**Background**

We supply pneumatic parts to machine builders, who fit them into their own machines to lift suction cups, stop pallets and press lightly. They need a compact double-acting air cylinder with a tool face that does not turn, for places too short for a cylinder with a separate guide. It must bolt straight into their frames and take their own tooling, fittings and switches.

**Goals**

- 40 mm bore and 10 mm stroke: 628 N push at 5 bar, of which 440 N is usable in slow work.
- Speed up to 500 mm/s, stopping a 2 kg payload at both ends without outside stops.
- Tool face held within 0.2° of roll each way.
- Side load of 53 N at the tool face, acting 20 mm off the centreline.
- No relubrication. Seals can be renewed with hand tools.

**Constraints**

- Within 60 mm wide, 65 mm high and 85 mm long when extended; no more than 0.45 kg.
- Filtered air at 1 to 10 bar, 15 bar proof pressure, −10 to 60 °C.
- Two G 1/8 ports on the top face, 11 mm from the front and 8 mm from the rear.
- Held by two M5 cap screws through opposite corners of a 40 mm square, fitted from either end without dismantling the cylinder.
- Tool face: two M5 threads and two plain 5.1 mm holes, alternating on a 33 mm circle.
- Accepts the customer's round 4 mm magnetic cylinder switches on any side. No electrics of its own.
- The customer's machine supplies the valve and guards the moving tool.
- 3,000 a year, from a general machining shop. Simple dedicated tools are acceptable, but assembly is by hand at a bench with an arbor press.

## Design

**What the end of the stroke does**

The bore gives 1,257 mm², so 628 N at 5 bar and 1,257 N at 10 bar. The 440 N of slow work is 70% of the first figure, which leaves 188 N for friction. None of this sizes the structure. The stop does.

The payload and slide together are about 2.16 kg. At 500 mm/s they carry 0.27 J, and the air adds 1.26 J if the stop takes 1 mm. A linear stop then peaks at 2 × 1.53 J / 1 mm, or about 3 kN. I carry 3 kN through both end closures.

**Stopping the plate from turning**

A hexagonal piston rod is the shortest answer. At 16 mm across flats, half a side is 4.6 mm. With 0.02 mm of play at each face it turns 0.25° when new, so it misses 0.2°.

The mounting square has four corners and the bolts use two. I put a 6 mm guide rod in each of the other two, 28.3 mm from the axis. The same play there gives 0.04°. Even if the rods lean fully in their bushes with the plate extended, it is about 0.12°. A single guide would also hold the angle, but its whole reaction would fall on the piston rod. Two guides share 1.06 N·m as a couple of 19 N each.

The guides run in bought oil-filled sintered bushes, 6 × 8 × 20 mm. They are stainless steel, ground and hard chromed. The 53 N load acts 36.6 mm ahead of the piston rod's bearing, so it tips the slide with 1.9 N·m. If the guides share that, each sees about 50 MPa in bending.

The plate is 10 mm aluminium, milled from flat bar. Two ears reach the guides. The other two corners are cut back to 23 mm from the centre, so an 8.5 mm M5 screw head passes with 1 mm to spare.

**A body with grooves on four sides**

The switches need a magnet in the piston and a wall that does not screen it. Steel would screen it, and a steel body would weigh about 0.36 kg by itself. I choose aluminium 6063-T6.

Eight undercut switch grooves would be slow to mill, but they cost no machining in an extrusion. The body uses about 150 m of section a year, enough to justify a die. The panels form a 48 mm square. A 9 mm counterbore at the bolt corners would break out of that, so the corners swell to 52 mm. The top carries a ridge because a port 10.15 mm deep would otherwise open into the bore. With the ridge, 0.83 mm remains over the bore. Taken as a clamped disc 8.8 mm across, that floor sees 32 MPa at 15 bar.

The bore is honed to 40.04 mm, hard anodised and polished to 40 H8.

**Closing both ends of a short bore**

At the front, a turned collar carries the rod seal and the rod's bearing. It sits between a 30° cone in the body and a bought DIN 472 retaining ring. The land ahead of the ring is only 1.8 mm, or 1.5 mm inside its chamfer, and 3 kN puts about 15 MPa of shear on it.

At the rear I weigh an integral floor against a separate cover. A floor leaves the hone little room to run out. With a cover, the bore continues 8.6 mm past the seal's last position. A second retaining ring could hold the cover, but it adds a part and a groove. Instead the cover goes in from the front and bears on a 2.2 mm shoulder that is part of the body. Air and blows push it onto solid metal: 35 MPa in bearing and 11 MPa in shear at 3 kN. A light press fit only stops it drifting forward when there is no air.

The port positions are fixed, but the 3 mm drillings below them need not be central. The front one moves 2.5 mm rearward, to enter behind the collar's gasket into a gallery round the collar. The rear one moves 2.5 mm forward, to enter ahead of the cover's gasket. At full speed the air passes at 0.63 l/s, or 89 m/s through 3 mm, well below sonic speed.

**A piston with no room for a nut**

The piston is 11.2 mm long, turned in aluminium. A nut would have to sit behind it, but only 3 mm lies between the floor of its rear recess and the cover. A thin M10 nut is 5 mm high. I therefore press the rod's 10 mm spigot through the piston and rivet its end into a countersink. Its worst pull comes as the outward stroke stops and the payload tries to carry on. The stop's 3.05 kN less the air's 1.26 kN is 1.8 kN, about 27 MPa of shear in the riveted cone.

The magnet is a bought ferrite ring on the piston's hub. The 16 mm rod is too small to retain a ring with a 28 mm bore, so a flat aluminium disc, clamped by the rod's shoulder, shuts it in without glue.

The piston is 39.5 mm across, so only its seal should touch the bore. The collar and guides take the side load.

A moulded urethane ring ends each stroke, one in the collar and one in the piston. Each stands 1 mm proud, with notches that let air reach the whole piston face for the return.

The rod is C45, hard chromed, and runs directly in the anodised collar on a land 6.5 mm long including its end chamfer. A separate bush would add a part, and the guides already limit tilt.

**Putting it together, and taking it apart**

The bore, rod and seals are greased for life during assembly. Everything but the label enters from the front. The order is rear cover, guide bushes, riveted piston and rod, collar, then retaining ring. The plate follows with its guides already screwed on.

The guide seats in the plate are a little over 0.1 mm loose. With the plate retracted, the bushes align the rods before the screws are tightened. This needs something to hold against. The piston rod has 14 mm flats in the 7 mm gap behind the plate. Each guide rod has a 3 mm hexagon socket, reached through the open rear of its hole. All three screws take thread locker.

For service, the centre screw and the ring release the plate, collar and piston. The rear cover is driven forward with a soft drift.

**Against the brief**

- **Force:** met, 628 N push at 5 bar by area. The 440 N of slow work allows 30% for losses, and friction is to be tested.
- **Stroke:** met, 10 mm between first contacts. The bumpers yield slightly under pressure.
- **2 kg at 500 mm/s:** to be tested. The bumpers' energy limit is my estimate. If the rear one yields more than about 0.4 mm, the rod's wiper also runs briefly onto the ramps behind the spanner flats. The stop sum's 1 mm does that, so the flats must end about 0.6 mm sooner. A shorter stop peaks higher: 3.9 kN at 0.4 mm.
- **Roll:** met, about 0.12° at worst by play, fully extended.
- **53 N side load:** strength met in the guides. Tipping's 50 MPa and roll's 19 N × 20 mm / 20 mm³ make about 70 MPa, against 205 MPa yield for annealed 303. Whether the M3 screws' preload keeps the guides seated is still to be worked out. I estimate that the piston's rear edge moves 0.13 mm of its 0.25 mm gap. That and wear on the short collar land are to be tested.
- **Size:** met, 52 × 57 × 76.5 mm extended.
- **Mass:** met, under 0.4 kg.
- **Pressure:** met by calculation, 32 MPa in the port floor against about 170 MPa yield. Each cylinder is to be leak tested, and running at 1 bar is to be tested because it depends on the grease.
- **Temperature and lubrication for life:** to be tested.
- **Ports, mounting and tool holes:** met.
- **Switches:** the grooves fit them on all four sides. Whether the magnet trips them reliably through the wall is to be tested.
- **Seal renewal:** met for access, but the force to drive out the rear cover is to be tested. The piston, magnet and rod are replaced as one unit.
- **Assembly with an arbor press:** not shown for the riveting. Just yielding the C45 spigot takes 78.5 mm² × 340 MPa, or 27 kN. The full force must be worked out, or an orbital riveting tool used.

Two points stay open until the buyer confirms the guard and the rear access. The 7 mm gap behind the retracted plate can pinch a finger, so the customer's guard must cover it. If the rear face is bolted against a frame, the cylinder must come off before the guide screws can be tightened.

design.py (build123d, millimetres) builds the pieces and their assembly, and ends with product, the parts list, where each made piece names the folder of its shop programs. Its other words: bodies: what moves as one, the first standing still; joins: how the copies of a body hold; joints: a tree, each at 0 in the pose drawn; flexible: thin and springy; stops: copies that meet at the end of a range; order: each copy with the way it comes from, and how far; show: about six seconds of the product at work; stands: false if it is held, hung or bolted down; mounted: what a wall, door or bench holds; set: formed after fitting; yearly: how many are made in a year; spec: the ratings, loads, sizes and flows of such a product; drives: what moves each axis; tools: tool points with their payload.

FILE: design.py
"""Compact guided air cylinder: 40 mm bore, 10 mm stroke, double acting, with magnet and through-hole mounting.

The machined pieces are built about the bore's direction as z, from the front face at z = 0 toward -z, with y up.
A size that ends in _AT is a depth behind the front face of its piece; for a whole piece, behind the body's.
"""

from math import cos, isclose, radians, sin, sqrt, tan

from build123d import *


# Ratings
BORE = 40
STROKE = 10
ROD_D = 16
GUIDE_D = 6
GREASE = "lithium soap grease NLGI 2"  # 1.5 g, for life, on the bore, the piston rod and all seals

# Edges and fits
EDGE = 0.3
SMALL_EDGE = 0.2
LEAD_ANGLE = 30  # of the lead-ins on the bore and the rod, which squeeze the seals as they pass
LEAD_RUN = 1 / tan(radians(LEAD_ANGLE))
DRILL_POINT = 140
SLIP = 0.08  # off a spigot that is pushed in by hand, before both are anodised
ROD_PLAY = 0.1  # 0.04 is left after the rod's chrome and the collar's anodising
GUIDE_PLAY = 0.08  # 0.04 is left after the chrome
PILOT_D = BORE - SLIP
ROD_GROUND_D = ROD_D - ROD_PLAY
GUIDE_GROUND_D = GUIDE_D - GUIDE_PLAY

# Threads: major diameter, pitch, tap drill
M3 = (3, 0.5, 2.5)
M5 = (5, 0.8, 4.2)
M8 = (8, 1.25, 6.8)
G1_8 = (9.728, 0.907, 8.8)  # ISO 228-1 G 1/8

# Body: the extruded section
BODY_L = 49.5
BODY_W = 52
BODY_H = 57
PANEL_W = 48
CORNER_PITCH = 40
LOBE_FLAT = 2
RIDGE_TOP_W = 14.5
RIDGE_FOOT_W = 16
SWITCH_D = 4.2  # C-slot for round 4 mm cylinder switches
SWITCH_MOUTH = 3
SWITCH_ASIDE = 12.4
SWITCH_OUT = 21.8
DIE_R = 0.4
AXIS_Z = BODY_W / 2
CORNER = CORNER_PITCH / 2
RIDGE_TOP = BODY_H - AXIS_Z
GUIDES = [(CORNER, CORNER), (-CORNER, -CORNER)]
MOUNTS = [(-CORNER, CORNER), (CORNER, -CORNER)]

# Body: the bore is honed oversize, so that it is 40 H8 and Ra 0.4 once hard anodised and polished
HONED_D = BORE + 0.04

# Body: corner holes
MOUNT_D = 5.5  # for M5 through bolts, ISO 273
MOUNT_CBORE_D = 9
MOUNT_CBORE_L = 7
GUIDE_HOLE_D = 7
BUSH_D = 8
BUSH_L = 20
BUSH_AT = 0.2
BUSH_PRESS = 0.03  # s7 in a bare H7 seat, pressed in on a sizing mandrel

# Retaining ring and its groove, DIN 472 42 x 1.75
MOUTH_D = 42
RING_T = 1.75
RING_GROOVE_D = 44.5
RING_GROOVE_W = 1.85
RING_GROOVE_AT = 1.8  # a shorter land than the standard's; 8 MPa of shear at the 15 bar proof pressure
RING_BACK_W = 4.1
RING_OFFSET = 1
RING_LUG_W = 5.9
RING_LUG_R = 1.2
RING_EYE_D = 2.5
RING_GAP_ANGLE = 17
RING_LUG_ANGLE = 18

# Gaskets
GASKET_ID = 37.5
GASKET_CORD = 1.5
GASKET_ROOT_D = 37.6
GASKET_GROOVE_W = 2

# Collar
COLLAR_AT = 0.5
COLLAR_BOSS_D = 28
COLLAR_BOSS_R = 1.2
COLLAR_BOSS_EDGE = 0.5
COLLAR_LIP_D = 16.6
COLLAR_L = 14.5
STEP_AT = 4.8  # a cone from mouth to bore, ahead of the front port, leads the seals in and stops the collar
STEP_L = (MOUTH_D - BORE) / 2 * LEAD_RUN
COLLAR_PLAY = 0.2  # end play that lets the ring in; the air holds the collar forward against it
COLLAR_GASKET_AT = 8
GALLERY_AT = 11.5  # the front port's air runs round here
GALLERY_D = 36
ROD_SEAL_D = 22
ROD_SEAL_L = 4
ROD_SEAL_AT = 1.5
ROD_SEAL_GROOVE_W = 4.5
ROD_SEAL_PRESS = 0.3  # of each lip
COLLAR_FLANGE_AT = RING_GROOVE_AT + RING_T - COLLAR_AT
COLLAR_SPIGOT_AT = STEP_AT + STEP_L + SLIP / 2 * LEAD_RUN - COLLAR_PLAY - COLLAR_AT
COLLAR_FLANGE_D = MOUTH_D - SLIP
COLLAR_SPIGOT = [(COLLAR_FLANGE_D, COLLAR_SPIGOT_AT - STEP_L), (PILOT_D, COLLAR_SPIGOT_AT),
                 (PILOT_D, GALLERY_AT - EDGE), (PILOT_D - 2 * EDGE, GALLERY_AT),
                 (GALLERY_D, GALLERY_AT), (GALLERY_D, COLLAR_L - EDGE), (GALLERY_D - 2 * EDGE, COLLAR_L)]

# Bumpers, urethane of 95 Shore A
FRONT_BUMPER = (22, 30)  # bore, outside
REAR_BUMPER = (19, 27)
BUMPER_T = 3
BUMPER_SUNK = 2
BUMPER_BARB = 0.6
BUMPER_BARB_T = 1
BUMPER_DRAFT = 3
BUMPER_NOTCH = (3, 0.8)  # width, depth: air reaches the whole piston face at the stroke's end
BUMPER_NOTCHES = 4
UNDERCUT = 0.7
UNDERCUT_W = 1.1
BUMPER_PROUD = BUMPER_T - BUMPER_SUNK

# Rear cover. It goes in from the front: the air and the piston's blow push its head onto a shoulder that is part of the body.
# A blow of 3 kN bears on the shoulder with 35 MPa and bends it with 18. The boss is pressed into the shoulder's bore.
RECESS_D = 40
RECESS_L = 2
COVER_SEAT_D = 37.5
COVER_PRESS = 0.03  # 0.04 with the cover's anodising, in a bare H7 seat
COVER_T = 7
COVER_HEAD_T = 4.8
COVER_GASKET_AT = 0.8
SHOULDER_ROOT_R = 0.25
COVER_AT = BODY_L - RECESS_L - COVER_T
SHOULDER_AT = COVER_AT + COVER_HEAD_T
COVER_BOSS_D = COVER_SEAT_D + COVER_PRESS
COVER_BACK = [(PILOT_D, COVER_HEAD_T - SMALL_EDGE), (PILOT_D - 2 * SMALL_EDGE, COVER_HEAD_T), (COVER_BOSS_D, COVER_HEAD_T),
              (COVER_BOSS_D, COVER_T - EDGE), (COVER_BOSS_D - 2 * EDGE / LEAD_RUN, COVER_T)]

# Ports
PORTS_AT = (11, BODY_L - 8)
PORT_SINK_D = 10.4
PORT_THREAD_L = 7.4  # of full thread, ISO 16030
PORT_TAP_LEAD = 1.5  # pitches, of a bottoming tap
PORT_L = 10.15
ORIFICE_D = 3
PORT_TAP_L = PORT_THREAD_L + PORT_TAP_LEAD * G1_8[1]
ORIFICES_AT = (COLLAR_AT + GALLERY_AT + ORIFICE_D / 2, COVER_AT - ORIFICE_D / 2)

# Magnet ring, shut in on the piston's hub by a holder that the rod's shoulder clamps
MAGNET = (28, 39, 4)  # bore, outside, thickness
MAGNET_PLAY = 0.1
HOLDER_D = 38
HOLDER_T = 2.28  # stock sheet
HOLDER_PLAY = 0.2
HOLDER_AT = COLLAR_AT + COLLAR_L + BUMPER_PROUD
HUB_D = MAGNET[0] - MAGNET_PLAY
HUB_L = MAGNET[2] + MAGNET_PLAY

# Piston
PISTON_GAP = 0.25  # a side: only the seal touches the bore, and the guide bushes and the collar take the side load
PISTON_D = BORE - 2 * PISTON_GAP
PISTON_AT = HOLDER_AT + HOLDER_T
PISTON_L = COVER_AT - BUMPER_PROUD - STROKE - PISTON_AT
PISTON_EDGE = 1
PISTON_REAR_LAND = 2.8  # keeps the seal off the rear port's drilling, even with the bumper squeezed flat
PISTON_SEAL_ROOT_D = 32
PISTON_SEAL_W = 3
PISTON_SEAL_CROWN = 1.8
PISTON_SEAL_PRESS = 0.55  # 12% squeeze
PISTON_SEAL_GROOVE_W = PISTON_SEAL_W + 0.2
PISTON_SEAL_AT = PISTON_L - PISTON_REAR_LAND - PISTON_SEAL_GROOVE_W
PISTON_FRONT = [(HUB_D - 2 * EDGE, 0), (HUB_D, EDGE), (HUB_D, HUB_L), (PISTON_D - 2 * EDGE, HUB_L), (PISTON_D, HUB_L + EDGE)]

# Plate
PLATE_T = 10
PLATE_GAP = 7  # to the body, retracted
PLATE_W = 41.4
PLATE_EARS_W = 50
PLATE_CUT_W = 46  # across the corners that clear the mounting bolts
PLATE_TIPS_W = 67
EAR_W = 12
EAR_ROOT_R = 2.5
PLATE_EDGE = 0.4
TOOL_CIRCLE_D = 33
TOOL_PLAIN_D = 5.1
CENTRE_HOLE = (9, 14, 6)  # clearance for M8, counterbore, its depth
EAR_HOLE = (3.4, 6.5, 3.4)  # the same for M3
GUIDE_SEAT_D = GUIDE_D + 0.1  # the bushes align the rods before the screws are tightened
GUIDE_SEAT_L = 3
PLATE_AT = -(PLATE_GAP + STROKE + PLATE_T)
TOOL_XY = TOOL_CIRCLE_D / 2 / sqrt(2)
TOOL_TAPPED = [(TOOL_XY, TOOL_XY), (-TOOL_XY, -TOOL_XY)]
TOOL_PLAIN = [(-TOOL_XY, TOOL_XY), (TOOL_XY, -TOOL_XY)]

# The piston rod's two ends
ROD_AT = PLATE_AT + PLATE_T
ROD_SHOULDER_AT = HOLDER_AT - ROD_AT
ROD_LEAD = 0.8
ROD_FLATS = (14, 7)  # across, long: they take the jaws of an ordinary open-end spanner
ROD_THREAD_L = 16  # with the tap's lead
ROD_HOLE_L = 19
SPIGOT_D = 10
SPIGOT_PRESS = 0.03  # ground, in a reamed seat: with the riveted end it keeps the two chambers apart
SPIGOT_L = HOLDER_T + PISTON_L - BUMPER_SUNK
RIVET_FLARE = 1.2
RIVET_L = RIVET_FLARE * LEAD_RUN
RIVET_STOCK = RIVET_L * (2 * RIVET_FLARE / SPIGOT_D + (2 * RIVET_FLARE / SPIGOT_D) ** 2 / 3)  # the spigot's length that fills the countersink
ROD_L = ROD_SHOULDER_AT + SPIGOT_L
ROD_SPIGOT_D = SPIGOT_D + SPIGOT_PRESS
HOLDER_BORE = SPIGOT_D + HOLDER_PLAY

# Guide rods
GUIDE_AT = ROD_AT - GUIDE_SEAT_L
GUIDE_L = 48
GUIDE_THREAD_L = 6
GUIDE_HOLE_L = 7.5
GUIDE_SOCKET = (3, 2.2)  # across flats, deep: an ISO 2936 key in the free end holds the rod while its screw is tightened
GUIDE_PILOT = (3.1, 4.5, 3.8)  # the socket's drill, its depth and its countersink

# Screws: thread, length, head diameter, head height, socket across flats, socket depth
CENTRE_SCREW = (M8, 16, 13, 5, 5, 3.8)  # DIN 7984
GUIDE_SCREW = (M3, 8, 5.5, 3, 2.5, 1.65)  # ISO 4762

# Label, without its print
LABEL = (21.4, 8, 0.1)
LABEL_R = 0.6
LABEL_AT = 0.5
LABEL_UP = 6.3


def half_section(points):
    """The face to revolve about z, from (diameter, depth) corners."""
    with BuildSketch(Plane.XZ, mode=Mode.PRIVATE) as section:
        with BuildLine():
            Polyline([(d / 2, -depth) for d, depth in points], close=True)
        make_face()
    return section.sketch


def band(inner_d, outer_d, at, width):
    """The half section of a plain ring or groove."""
    return half_section([(inner_d, at), (outer_d, at), (outer_d, at + width), (inner_d, at + width)])


def point_length(drill_d):
    return drill_d / 2 / tan(radians(DRILL_POINT / 2))


def tapped_end(thread, thread_l, hole_l):
    """The half section of a countersunk, tapped blind hole in a rod's front face."""
    d, _, core = thread
    return half_section([(0, 0), (d + 2 * SMALL_EDGE, 0), (d, SMALL_EDGE), (d, thread_l), (core, thread_l),
                         (core, hole_l), (0, hole_l + point_length(core))])


def bumper_seat(bumper, face_at):
    """The half section of a bumper's undercut recess in a rear face."""
    d, floor = bumper[1], face_at - BUMPER_SUNK
    return half_section([(0, floor), (d + 2 * UNDERCUT, floor), (d + 2 * UNDERCUT, floor + UNDERCUT_W), (d, floor + UNDERCUT_W),
                         (d, face_at - EDGE), (d + 2 * EDGE, face_at), (0, face_at)])


def outward(vertex):
    """How far out a corner of the section lies, toward the nearest of its four faces."""
    return max(abs(vertex.X), abs(vertex.Y))


def aside(vertex):
    """How far it lies from that face's middle."""
    return min(abs(vertex.X), abs(vertex.Y))


def body_section():
    """The extrusion's outline: four panels, four lobes, the port ridge and eight switch grooves."""
    panel, outside = PANEL_W / 2, BODY_W / 2
    flat = CORNER - LOBE_FLAT
    foot = flat - (outside - panel)
    with BuildSketch(mode=Mode.PRIVATE) as lobe:
        Polygon((foot, foot), (panel, foot), (outside, flat), (outside, outside), (flat, outside), (foot, panel), align=None)
        fillet(lobe.vertices().sort_by_distance((outside, outside, 0))[0], outside - CORNER)
    with BuildSketch(mode=Mode.PRIVATE) as section:
        Rectangle(PANEL_W, PANEL_W)
        with PolarLocations(0, 4):
            add(lobe.sketch)
        Polygon((-RIDGE_FOOT_W / 2, panel), (RIDGE_FOOT_W / 2, panel), (RIDGE_TOP_W / 2, RIDGE_TOP), (-RIDGE_TOP_W / 2, RIDGE_TOP), align=None)
        fillet([v for v in section.vertices() if not isclose(aside(v), CORNER)], DIE_R)
        with PolarLocations(SWITCH_OUT, 4), Locations((0, SWITCH_ASIDE), (0, -SWITCH_ASIDE)):
            Circle(SWITCH_D / 2, mode=Mode.SUBTRACT)
            Rectangle(SWITCH_D, SWITCH_MOUTH, align=(Align.MIN, Align.CENTER), mode=Mode.SUBTRACT)
        fillet([v for v in section.vertices() if isclose(outward(v), panel) and isclose(abs(aside(v) - SWITCH_ASIDE), SWITCH_MOUTH / 2)], DIE_R)
    return section.sketch


def make_body():
    floor = BODY_L - RECESS_L
    rear = Plane((0, 0, -BODY_L), x_dir=(1, 0, 0), z_dir=(0, 0, -1))
    top = Plane((0, RIDGE_TOP, 0), x_dir=(1, 0, 0), z_dir=(0, 1, 0))
    with BuildPart() as body:
        extrude(body_section(), BODY_L, dir=(0, 0, -1))
        # Collar seat, bore, the cover's shoulder and seat, rear recess
        revolve(half_section([(0, 0), (MOUTH_D + 2 * EDGE, 0), (MOUTH_D, EDGE), (MOUTH_D, STEP_AT),
                              (HONED_D, STEP_AT + (MOUTH_D - HONED_D) / 2 * LEAD_RUN), (HONED_D, SHOULDER_AT),
                              (COVER_SEAT_D + 2 * EDGE, SHOULDER_AT), (COVER_SEAT_D, SHOULDER_AT + EDGE), (COVER_SEAT_D, floor),
                              (RECESS_D, floor), (RECESS_D, BODY_L - EDGE), (RECESS_D + 2 * EDGE, BODY_L), (0, BODY_L)]), Axis.Z, mode=Mode.SUBTRACT)
        rims = body.edges().filter_by(GeomType.CIRCLE)
        fillet([rims.sort_by_distance((d / 2, 0, -at))[0] for d, at in ((HONED_D, SHOULDER_AT), (RECESS_D, floor))], SHOULDER_ROOT_R)
        revolve(band(BORE, RING_GROOVE_D, RING_GROOVE_AT, RING_GROOVE_W), Axis.Z, mode=Mode.SUBTRACT)
        # Mounting holes
        with Locations(MOUNTS):
            Hole(MOUNT_D / 2)
            CounterSinkHole(MOUNT_CBORE_D / 2, MOUNT_CBORE_D / 2 + SMALL_EDGE, MOUNT_CBORE_L, 90)
        with Locations(rear), Locations([(x, -y) for x, y in MOUNTS]):
            Hole(MOUNT_CBORE_D / 2, MOUNT_CBORE_L)
        # Guide holes and bush seats
        with Locations(GUIDES):
            Hole(GUIDE_HOLE_D / 2)
            CounterSinkHole(BUSH_D / 2, BUSH_D / 2 + EDGE, BUSH_AT + BUSH_L, 90)
        # G 1/8 ports and their drillings into the two chambers
        with Locations(top), Locations([(0, at) for at in PORTS_AT]):
            CounterSinkHole(G1_8[0] / 2, PORT_SINK_D / 2, PORT_TAP_L, 90)
            Hole(G1_8[2] / 2, PORT_L)
        with Locations(top), Locations([(0, at) for at in ORIFICES_AT]):
            Hole(ORIFICE_D / 2, RIDGE_TOP)
    return body.part


def make_rear_cover():
    with BuildPart() as cover:
        revolve(half_section([(0, 0), (PILOT_D - 2 * EDGE, 0), (PILOT_D, EDGE), *COVER_BACK, (0, COVER_T)]), Axis.Z)
        revolve(band(GASKET_ROOT_D, BORE, COVER_GASKET_AT, GASKET_GROOVE_W), Axis.Z, mode=Mode.SUBTRACT)
    return cover.part


def make_collar():
    floor = COLLAR_L - BUMPER_SUNK
    with BuildPart() as collar:
        revolve(half_section([(0, 0), (COLLAR_BOSS_D - 2 * COLLAR_BOSS_EDGE, 0), (COLLAR_BOSS_D, COLLAR_BOSS_EDGE),
                              (COLLAR_BOSS_D, COLLAR_FLANGE_AT), (COLLAR_FLANGE_D - 2 * SMALL_EDGE, COLLAR_FLANGE_AT),
                              (COLLAR_FLANGE_D, COLLAR_FLANGE_AT + SMALL_EDGE), *COLLAR_SPIGOT, (0, COLLAR_L)]), Axis.Z)
        boss_root = collar.edges().filter_by(GeomType.CIRCLE).sort_by_distance((COLLAR_BOSS_D / 2, 0, -COLLAR_FLANGE_AT))[0]
        fillet(boss_root, COLLAR_BOSS_R)
        # The rod runs in the anodised land behind the seal
        revolve(half_section([(0, 0), (COLLAR_LIP_D + 2 * SMALL_EDGE, 0), (COLLAR_LIP_D, SMALL_EDGE), (COLLAR_LIP_D, ROD_SEAL_AT),
                              (ROD_D, ROD_SEAL_AT), (ROD_D, floor - EDGE), (ROD_D + 2 * EDGE, floor), (0, floor)]), Axis.Z, mode=Mode.SUBTRACT)
        revolve(band(0, ROD_SEAL_D, ROD_SEAL_AT, ROD_SEAL_GROOVE_W), Axis.Z, mode=Mode.SUBTRACT)
        revolve(band(GASKET_ROOT_D, BORE, COLLAR_GASKET_AT, GASKET_GROOVE_W), Axis.Z, mode=Mode.SUBTRACT)
        revolve(bumper_seat(FRONT_BUMPER, COLLAR_L), Axis.Z, mode=Mode.SUBTRACT)
    return collar.part


def make_piston():
    floor = PISTON_L - BUMPER_SUNK
    with BuildPart() as piston:
        revolve(half_section([(0, 0), *PISTON_FRONT, (PISTON_D, PISTON_L - PISTON_EDGE), (PISTON_D - 2 * PISTON_EDGE, PISTON_L), (0, PISTON_L)]), Axis.Z)
        # Seat for the rod's spigot, countersink for its riveted end
        revolve(half_section([(0, 0), (SPIGOT_D + 2 * EDGE, 0), (SPIGOT_D, EDGE), (SPIGOT_D, floor - RIVET_L),
                              (SPIGOT_D + 2 * RIVET_FLARE, floor), (0, floor)]), Axis.Z, mode=Mode.SUBTRACT)
        revolve(band(PISTON_SEAL_ROOT_D, BORE, PISTON_SEAL_AT, PISTON_SEAL_GROOVE_W), Axis.Z, mode=Mode.SUBTRACT)
        revolve(bumper_seat(REAR_BUMPER, PISTON_L), Axis.Z, mode=Mode.SUBTRACT)
    return piston.part


def make_magnet_holder():
    with BuildPart() as holder:
        with BuildSketch():
            Circle(HOLDER_D / 2)
            Circle(HOLDER_BORE / 2, mode=Mode.SUBTRACT)
        extrude(amount=-HOLDER_T)
    return holder.part


def make_piston_rod(riveted=True):
    if riveted:
        end = [(ROD_SPIGOT_D, ROD_L - RIVET_L), (ROD_SPIGOT_D + 2 * RIVET_FLARE, ROD_L), (0, ROD_L)]
    else:
        end = [(ROD_SPIGOT_D, ROD_L + RIVET_STOCK - EDGE), (ROD_SPIGOT_D - 2 * EDGE, ROD_L + RIVET_STOCK), (0, ROD_L + RIVET_STOCK)]
    with BuildPart() as rod:
        revolve(half_section([(0, 0), (ROD_GROUND_D - 2 * ROD_LEAD, 0), (ROD_GROUND_D, ROD_LEAD * LEAD_RUN), (ROD_GROUND_D, ROD_SHOULDER_AT - EDGE),
                              (ROD_GROUND_D - 2 * EDGE, ROD_SHOULDER_AT), (ROD_SPIGOT_D, ROD_SHOULDER_AT), *end]), Axis.Z)
        revolve(tapped_end(M8, ROD_THREAD_L, ROD_HOLE_L), Axis.Z, mode=Mode.SUBTRACT)
        # The spanner flats run out in ramps, which the rod seal's lips ride up
        across, length = ROD_FLATS
        with BuildSketch(Plane.XZ):
            Polygon((across / 2, 0), (across / 2, -length), (ROD_D / 2, -length - (ROD_D - across) / 2 * LEAD_RUN), (ROD_D / 2, 0), align=None)
            mirror(about=Plane.YZ)
        extrude(amount=ROD_D / 2, both=True, mode=Mode.SUBTRACT)
    return rod.part


def make_guide_rod():
    free_end = Plane((0, 0, -GUIDE_L), x_dir=(1, 0, 0), z_dir=(0, 0, -1))
    pilot_d, pilot_l, sink_d = GUIDE_PILOT
    floor = GUIDE_L - pilot_l
    with BuildPart() as rod:
        revolve(band(0, GUIDE_GROUND_D, 0, GUIDE_L), Axis.Z)
        chamfer(rod.edges().filter_by(GeomType.CIRCLE), EDGE)
        revolve(tapped_end(M3, GUIDE_THREAD_L, GUIDE_HOLE_L), Axis.Z, mode=Mode.SUBTRACT)
        # Hexagon socket, over a pilot hole with room for the broach's chips
        revolve(half_section([(0, GUIDE_L), (sink_d, GUIDE_L), (pilot_d, GUIDE_L - (sink_d - pilot_d) / 2), (pilot_d, floor),
                              (0, floor - point_length(pilot_d))]), Axis.Z, mode=Mode.SUBTRACT)
        with BuildSketch(free_end):
            RegularPolygon(GUIDE_SOCKET[0] / 2, 6, major_radius=False)
        extrude(amount=-GUIDE_SOCKET[1], mode=Mode.SUBTRACT)
    return rod.part


def plate_corners():
    """The plate's outline, anticlockwise, as (x, y, radius)."""
    side, ear = PLATE_W / 2, PLATE_EARS_W / 2
    flank, tip, cut = EAR_W / sqrt(2), PLATE_TIPS_W / sqrt(2) - ear, PLATE_CUT_W / sqrt(2) - side
    half = [(side, -cut, 0), (side, side - flank, EAR_ROOT_R), (ear, ear - flank, 0), (ear, tip, 0),
            (tip, ear, 0), (ear - flank, ear, 0), (side - flank, side, EAR_ROOT_R), (-cut, side, 0)]
    return half + [(-x, -y, r) for x, y, r in half]


def make_plate():
    with BuildPart() as plate:
        with BuildSketch() as outline:
            Polygon([(x, y) for x, y, _ in plate_corners()], align=None)
            fillet([outline.vertices().sort_by_distance((x, y, 0))[0] for x, y, r in plate_corners() if r], EAR_ROOT_R)
        extrude(amount=-PLATE_T)
        for places, (hole_d, cbore_d, cbore_l) in (([(0, 0)], CENTRE_HOLE), (GUIDES, EAR_HOLE)):
            with Locations(places):
                CounterBoreHole(hole_d / 2, cbore_d / 2, cbore_l)
        with Locations([(x, y, -PLATE_T) for x, y in GUIDES]):
            Cylinder(GUIDE_SEAT_D / 2, GUIDE_SEAT_L, align=(Align.CENTER, Align.CENTER, Align.MIN), mode=Mode.SUBTRACT)
        # The tool's holes: two M5 and two plain
        with Locations(TOOL_TAPPED):
            Hole(M5[0] / 2)
        with Locations(TOOL_PLAIN):
            Hole(TOOL_PLAIN_D / 2)
        back, *_, front = plate.faces().sort_by(Axis.Z)
        chamfer(front.edges() + back.edges(), PLATE_EDGE)
    return plate.part


def bumper_ring(bore_d, outer_d):
    """Stands on its barbed flange at z = 0, with the face that is struck toward +z."""
    lean = 2 * tan(radians(BUMPER_DRAFT))
    barb_d = outer_d + 2 * BUMPER_BARB
    with BuildPart() as bumper:
        revolve(half_section([(bore_d, 0), (barb_d, 0), (barb_d, -BUMPER_BARB_T), (outer_d, -BUMPER_BARB_T),
                              (outer_d - lean * (BUMPER_T - BUMPER_BARB_T), -BUMPER_T), (bore_d - lean * BUMPER_T, -BUMPER_T)]), Axis.Z)
        with Locations((0, 0, BUMPER_T)), PolarLocations(outer_d / 2, BUMPER_NOTCHES, start_angle=45):
            Box(outer_d / 2, BUMPER_NOTCH[0], 2 * BUMPER_NOTCH[1], mode=Mode.SUBTRACT)
    return bumper.part


def make_front_bumper():
    return bumper_ring(*FRONT_BUMPER)


def make_rear_bumper():
    return bumper_ring(*REAR_BUMPER)


def make_label():
    with BuildPart() as label:
        with BuildSketch():
            RectangleRounded(LABEL[0], LABEL[1], LABEL_R)
        extrude(amount=LABEL[2])
    return label.part


def make_retaining_ring():
    outer = RING_GROOVE_D / 2
    lug = outer - RING_LUG_W
    heel = RING_GAP_ANGLE + RING_LUG_ANGLE

    def spot(radius, angle):
        return radius * sin(radians(angle)), -radius * cos(radians(angle))

    with BuildPart() as ring:
        with BuildSketch(mode=Mode.PRIVATE) as ear:
            Polygon(spot(lug, RING_GAP_ANGLE), spot(outer, RING_GAP_ANGLE), spot(outer, heel + RING_LUG_ANGLE / 2), spot(lug, heel), align=None)
            fillet(ear.vertices().sort_by_distance((0, 0, 0))[:2], RING_LUG_R)
        with BuildSketch():
            Circle(outer)
            with Locations((0, -RING_OFFSET)):
                Circle(outer - RING_BACK_W + RING_OFFSET, mode=Mode.SUBTRACT)
            Polygon((0, 0), spot(2 * outer, -RING_GAP_ANGLE), spot(2 * outer, RING_GAP_ANGLE), align=None, mode=Mode.SUBTRACT)
            add(ear.sketch)
            mirror(ear.sketch, Plane.YZ)
            with Locations([spot(outer - RING_LUG_W / 2 - EDGE, side * (RING_GAP_ANGLE + heel) / 2) for side in (1, -1)]):
                Circle(RING_EYE_D / 2, mode=Mode.SUBTRACT)
        extrude(amount=RING_T, dir=(0, 0, -1))
    return ring.part


def make_guide_bush():
    with BuildPart() as bush:
        revolve(band(GUIDE_D, BUSH_D + BUSH_PRESS, 0, BUSH_L), Axis.Z)
        chamfer(bush.edges().filter_by(GeomType.CIRCLE), EDGE)
    return bush.part


def make_magnet_ring():
    with BuildPart() as magnet:
        revolve(band(MAGNET[0], MAGNET[1], 0, MAGNET[2]), Axis.Z)
        chamfer(magnet.edges().filter_by(GeomType.CIRCLE), EDGE)
    return magnet.part


def make_rod_seal():
    """A wiper lip in front, and two lips that open toward the pressure."""
    inner, outer, length = ROD_D - 2 * ROD_SEAL_PRESS, ROD_SEAL_D + 2 * ROD_SEAL_PRESS, ROD_SEAL_L
    middle, relief, lip = (ROD_D + ROD_SEAL_D) / 2, ROD_D + 2 * ROD_SEAL_PRESS, (ROD_SEAL_D - ROD_D) / 4
    with BuildPart() as seal:
        revolve(half_section([(ROD_D, 0), (ROD_SEAL_D, 0), (ROD_SEAL_D, length / 2), (outer, length - EDGE), (ROD_SEAL_D, length),
                              (ROD_SEAL_D - lip, length), (middle, length / 2), (ROD_D + lip, length), (ROD_D, length),
                              (inner, length - EDGE), (relief, length / 2), (inner, EDGE)]), Axis.Z)
    return seal.part


def make_piston_seal():
    """A foot in the groove and a round crown on the bore: it seals both ways. Its middle plane is z = 0."""
    root, crest = PISTON_SEAL_ROOT_D / 2, BORE / 2 + PISTON_SEAL_PRESS
    with BuildPart() as seal:
        with BuildSketch(Plane.XZ):
            with Locations((root, 0)):
                RectangleRounded(PISTON_SEAL_CROWN, PISTON_SEAL_W, EDGE, align=(Align.MIN, Align.CENTER))
            with Locations(((root + EDGE + crest) / 2, 0)):
                SlotOverall(crest - root - EDGE, PISTON_SEAL_CROWN)
        revolve(axis=Axis.Z)
    return seal.part


def make_gasket():
    with BuildPart() as gasket:
        Torus((GASKET_ID + GASKET_CORD) / 2, GASKET_CORD / 2)
    return gasket.part


def socket_screw(thread, length, head_d, head_h, socket, socket_l):
    d, _, core = thread
    tip = (d - core) / 2
    with BuildPart() as screw:
        revolve(half_section([(0, -head_h), (head_d, -head_h), (head_d, 0), (d, 0), (d, length - tip), (core, length), (0, length)]), Axis.Z)
        fillet(screw.edges().filter_by(GeomType.CIRCLE).sort_by(Axis.Z)[-1], d / 10)
        with BuildSketch(Plane.XY.offset(head_h)):
            RegularPolygon(socket / 2, 6, major_radius=False)
        extrude(amount=-socket_l, mode=Mode.SUBTRACT)
    return screw.part


def make_centre_screw():
    return socket_screw(*CENTRE_SCREW)


def make_guide_screw():
    return socket_screw(*GUIDE_SCREW)


def on_axis(depth, across=(0, 0), facing=1):
    """A place so far behind the body's front face; facing -1 turns the piece's +z rearward."""
    return Location((across[0], depth, AXIS_Z + across[1]), (90 * facing, 0, 0))


if __name__ == "__main__":
    gasket, bush, guide_rod, guide_screw = make_gasket(), make_guide_bush(), make_guide_rod(), make_guide_screw()
    assembly = Compound(children=[
        on_axis(0) * make_body(),  # Body-1
        on_axis(COVER_AT) * make_rear_cover(),  # Rear cover-1
        on_axis(COLLAR_AT) * make_collar(),  # Collar-1
        on_axis(COLLAR_AT + COLLAR_GASKET_AT + GASKET_GROOVE_W / 2) * gasket,  # Gasket-1
        on_axis(COVER_AT + COVER_GASKET_AT + GASKET_GROOVE_W / 2) * gasket,  # Gasket-2
        on_axis(COLLAR_AT + ROD_SEAL_AT) * make_rod_seal(),  # Rod seal-1
        on_axis(HOLDER_AT - BUMPER_T, facing=-1) * make_front_bumper(),  # Front bumper-1
        on_axis(RING_GROOVE_AT) * make_retaining_ring(),  # Retaining ring-1
        *[on_axis(BUSH_AT, place) * bush for place in GUIDES],  # Guide bush
        Location((PANEL_W / 2, LABEL_AT + LABEL[0] / 2, AXIS_Z + LABEL_UP), (90, 90, 0)) * make_label(),  # Label-1
        on_axis(PISTON_AT) * make_piston(),  # Piston-1
        on_axis(PISTON_AT + MAGNET_PLAY) * make_magnet_ring(),  # Magnet ring-1
        on_axis(HOLDER_AT) * make_magnet_holder(),  # Magnet holder-1
        on_axis(PISTON_AT + PISTON_SEAL_AT + PISTON_SEAL_GROOVE_W / 2) * make_piston_seal(),  # Piston seal-1
        on_axis(PISTON_AT + PISTON_L - BUMPER_SUNK, facing=-1) * make_rear_bumper(),  # Rear bumper-1
        on_axis(ROD_AT) * make_piston_rod(),  # Piston rod-1
        *[on_axis(GUIDE_AT, place) * guide_rod for place in GUIDES],  # Guide rod
        on_axis(PLATE_AT) * make_plate(),  # Plate-1
        on_axis(PLATE_AT + CENTRE_HOLE[2]) * make_centre_screw(),  # Centre screw-1
        *[on_axis(PLATE_AT + EAR_HOLE[2], place) * guide_screw for place in GUIDES],  # Guide screw
    ])

FRONT, REAR = [0, -1, 0], [0, 1, 0]
TOOL_POINT = [0, PLATE_AT, AXIS_Z]

# Supply: air at 1 to 10 bar from the host's 5/2 valve, whose stop circuit dumps it. The rear port extends the plate
# (628 N at 5 bar), the front port retracts it (528 N). There are no electrics: switches are the user's, in the C-slots.
product = {
    "name": "Compact guided air cylinder, 40 mm bore, 10 mm stroke",
    "yearly": 3000,
    "pieces": {
        "Body": {"folder": "body", "material": "aluminium 6063-T6", "finish": "anodised aluminium"},
        "Rear cover": {"folder": "rear_cover", "material": "aluminium 6061-T6", "finish": "anodised aluminium"},
        "Collar": {"folder": "collar", "material": "aluminium 6061-T6", "finish": "anodised aluminium"},
        "Piston": {"folder": "piston", "material": "aluminium 6061-T6", "finish": "aluminium"},  # clear chromate
        "Magnet holder": {"folder": "magnet_holder", "material": "aluminium 5052-H32", "finish": "aluminium"},
        "Piston rod": {"folder": "piston_rod", "material": "steel C45", "finish": "chrome", "set": True},
        "Guide rod": {"folder": "guide_rod", "material": "stainless steel 303", "finish": "chrome"},
        "Plate": {"folder": "plate", "material": "aluminium 6061-T6", "finish": "anodised aluminium"},
        "Front bumper": {"folder": "front_bumper", "material": "TPU", "finish": "#d9b25f plastic"},
        "Rear bumper": {"folder": "rear_bumper", "material": "TPU", "finish": "#d9b25f plastic"},
        "Label": {"folder": "label", "material": "PET", "finish": "white plastic"},
        "Retaining ring": {"bought": "retaining ring (internal circlip) DIN 472 42x1.75, phosphated", "material": "spring steel",
                           "finish": "blackened steel", "flexible": True},
        "Guide bush": {"bought": f"oil-filled sintered bush {GUIDE_D}x{BUSH_D}x{BUSH_L}", "material": "sintered steel"},
        "Magnet ring": {"bought": "rubber-bonded ferrite piston magnet ring {1}x{0}x{2}, magnetised axially".format(*MAGNET), "material": "ferrite",
                        "finish": "#3b302b plastic", "grams": 8.3},
        "Rod seal": {"bought": f"pneumatic rod lip seal with wiper {ROD_D}x{ROD_SEAL_D}x{ROD_SEAL_L} NBR, fitted with {GREASE}",
                     "material": "rubber NBR", "finish": "black rubber"},
        "Piston seal": {"bought": f"double-acting pneumatic piston seal {BORE}x{PISTON_SEAL_ROOT_D}x{PISTON_SEAL_W} NBR, fitted with {GREASE}",
                        "material": "rubber NBR", "finish": "black rubber"},
        "Gasket": {"bought": f"ORING {GASKET_ID}x{GASKET_CORD}", "material": "rubber NBR"},
        "Centre screw": {"bought": f"low head socket screw DIN 7984 M8x{CENTRE_SCREW[1]}, nickel plated", "material": "bolt steel 23MnB4", "finish": "nickel",
                         "threads": [{"male": True, "d": M8[0], "pitch": M8[1], "from": [0, 0, 0], "to": [0, 0, -CENTRE_SCREW[1]]}]},
        "Guide screw": {"bought": f"ISO4762 M3x{GUIDE_SCREW[1]}", "finish": "nickel"},
    },
    "bodies": {
        "cylinder": ["Body-1"],
        "slide": ["Piston-1", "Magnet ring-1", "Magnet holder-1", "Piston seal-1", "Rear bumper-1", "Piston rod-1", "Guide rod-1", "Guide rod-2",
                  "Plate-1", "Centre screw-1", "Guide screw-1", "Guide screw-2"],
    },
    "joins": [
        ["Rear cover-1", "Body-1", "press"],
        ["Guide bush-1", "Body-1", "press"],
        ["Guide bush-2", "Body-1", "press"],
        ["Retaining ring-1", "Body-1", "snap"],
        ["Front bumper-1", "Collar-1", "snap"],
        ["Label-1", "Body-1", "glue"],
        ["Piston rod-1", "Piston-1", "stake"],
        ["Piston rod-1", "Piston-1", "press"],
        ["Rear bumper-1", "Piston-1", "snap"],
    ],
    "joints": [{"name": "stroke", "type": "slide", "on": "cylinder", "moves": "slide", "at": [0, 0, AXIS_Z], "axis": FRONT, "range": [-STROKE, 0]}],
    "stops": [
        {"joint": "stroke", "at": 0, "between": ["Magnet holder-1", "Front bumper-1"]},
        {"joint": "stroke", "at": -STROKE, "between": ["Rear bumper-1", "Rear cover-1"]},
    ],
    # Pushing, at 5 and 10 bar; it pulls with 528 and 1056 N
    "drives": [{"joint": "stroke", "by": ["Body-1", "Piston-1"], "rated": 628, "peak": 1256, "speed": 500, "brake": False}],
    "tools": [{"on": "Plate-1", "at": TOOL_POINT, "payload_kg": 2}],  # estimated: the mass that the bumpers stop from full speed
    "order": [
        # The bore, the piston rod, both seals and both gaskets are greased before they go together
        {"put": ["Body-1"]},
        {"group": "closure", "steps": [
            {"put": ["Rear cover-1"]},
            {"put": ["Gasket-2"], "from": FRONT, "travel": 10}]},
        {"put": ["@closure"], "from": FRONT, "travel": 55},
        {"put": ["Guide bush-1", "Guide bush-2"], "from": FRONT, "travel": 25},
        {"group": "piston", "steps": [
            {"put": ["Piston-1"]},
            {"put": ["Magnet ring-1"], "from": FRONT, "travel": 10},
            {"put": ["Magnet holder-1"], "from": FRONT, "travel": 10},
            {"put": ["Piston rod-1"], "from": FRONT, "travel": 25},
            {"put": ["Piston seal-1"], "from": REAR, "travel": 15},  # stretched over the land
            {"put": ["Rear bumper-1"], "from": REAR, "travel": 10}]},
        {"put": ["@piston"], "from": FRONT, "travel": 45},
        {"group": "collar", "steps": [
            {"put": ["Collar-1"]},
            {"put": ["Rod seal-1"], "from": FRONT, "travel": 15},  # folded to pass the lip
            {"put": ["Gasket-1"], "from": REAR, "travel": 15},
            {"put": ["Front bumper-1"], "from": REAR, "travel": 10}]},
        {"put": ["@collar"], "from": FRONT, "travel": 45},
        {"put": ["Retaining ring-1"], "from": FRONT, "travel": 30},  # held shut by pliers
        # Each guide rod stands on a 3 mm hexagon key, which holds it against the floor of its seat while its screw is run down
        {"group": "guides", "steps": [
            {"put": ["Plate-1"]},
            {"put": ["Guide rod-1", "Guide rod-2"], "from": REAR, "travel": 10},
            {"put": ["Guide screw-1", "Guide screw-2"], "from": FRONT, "travel": 20}]},
        {"put": ["@guides"], "from": FRONT, "travel": 50},
        # All three screws take liquid thread locker and are tightened with the plate retracted: M8 to 12 N m against a spanner
        # on the rod's flats, M3 to 1 N m against the key, which reaches each guide rod through the open rear of its hole
        {"put": ["Centre screw-1"], "from": FRONT, "travel": 30},
        {"put": ["Label-1"], "from": [1, 0, 0], "travel": 10},
    ],
    "show": [
        {"move": {"stroke": -STROKE}, "seconds": 1.5},
        {"move": {"stroke": 0}, "seconds": 1.5},
        {"move": {"stroke": -STROKE}, "seconds": 0.75},
        {"move": {"stroke": 0}, "seconds": 0.75},
        {"move": {"stroke": -STROKE}, "seconds": 0.75},
        {"move": {"stroke": 0}, "seconds": 0.75},
    ],
    "stands": False,
    "mounted": ["Body-1"],  # by two M5 bolts of the host, which also guards the gap that closes behind the plate
    "spec": {
        "size": [BODY_W, BODY_L - PLATE_AT, BODY_H],
        "grams": 371,
        "mates": [["Body-1", "G1/8"], ["Body-1", f"holes {CORNER_PITCH}"], ["Plate-1", "M5"], ["Plate-1", f"PCD {TOOL_CIRCLE_D}"]],
        "work": [{"drive": "stroke", "by": "fluid", "out": "stroke", "travel": STROKE, "newtons": 440, "rated": 628}],  # 70% load at 5 bar
        "loads": [
            {"in": "Body-1", "bar": 10},
            {"on": "Plate-1", "newtons": 1256, "way": REAR, "at": TOOL_POINT},
            {"on": "Plate-1", "newtons": 53, "way": [0, 0, -1], "at": [CORNER, PLATE_AT, AXIS_Z]},  # 1.06 N m about the bore
        ],
        "flows": [
            {"of": "air", "bar": 10, "in": [0, PORTS_AT[0], BODY_H - 1], "out": [0, HOLDER_AT - BUMPER_PROUD / 2, AXIS_Z + BORE / 2 - 1]},
            {"of": "air", "bar": 10, "in": [0, PORTS_AT[1], BODY_H - 1], "out": [0, COVER_AT - BUMPER_PROUD / 2, AXIS_Z]},
        ],
    },
}
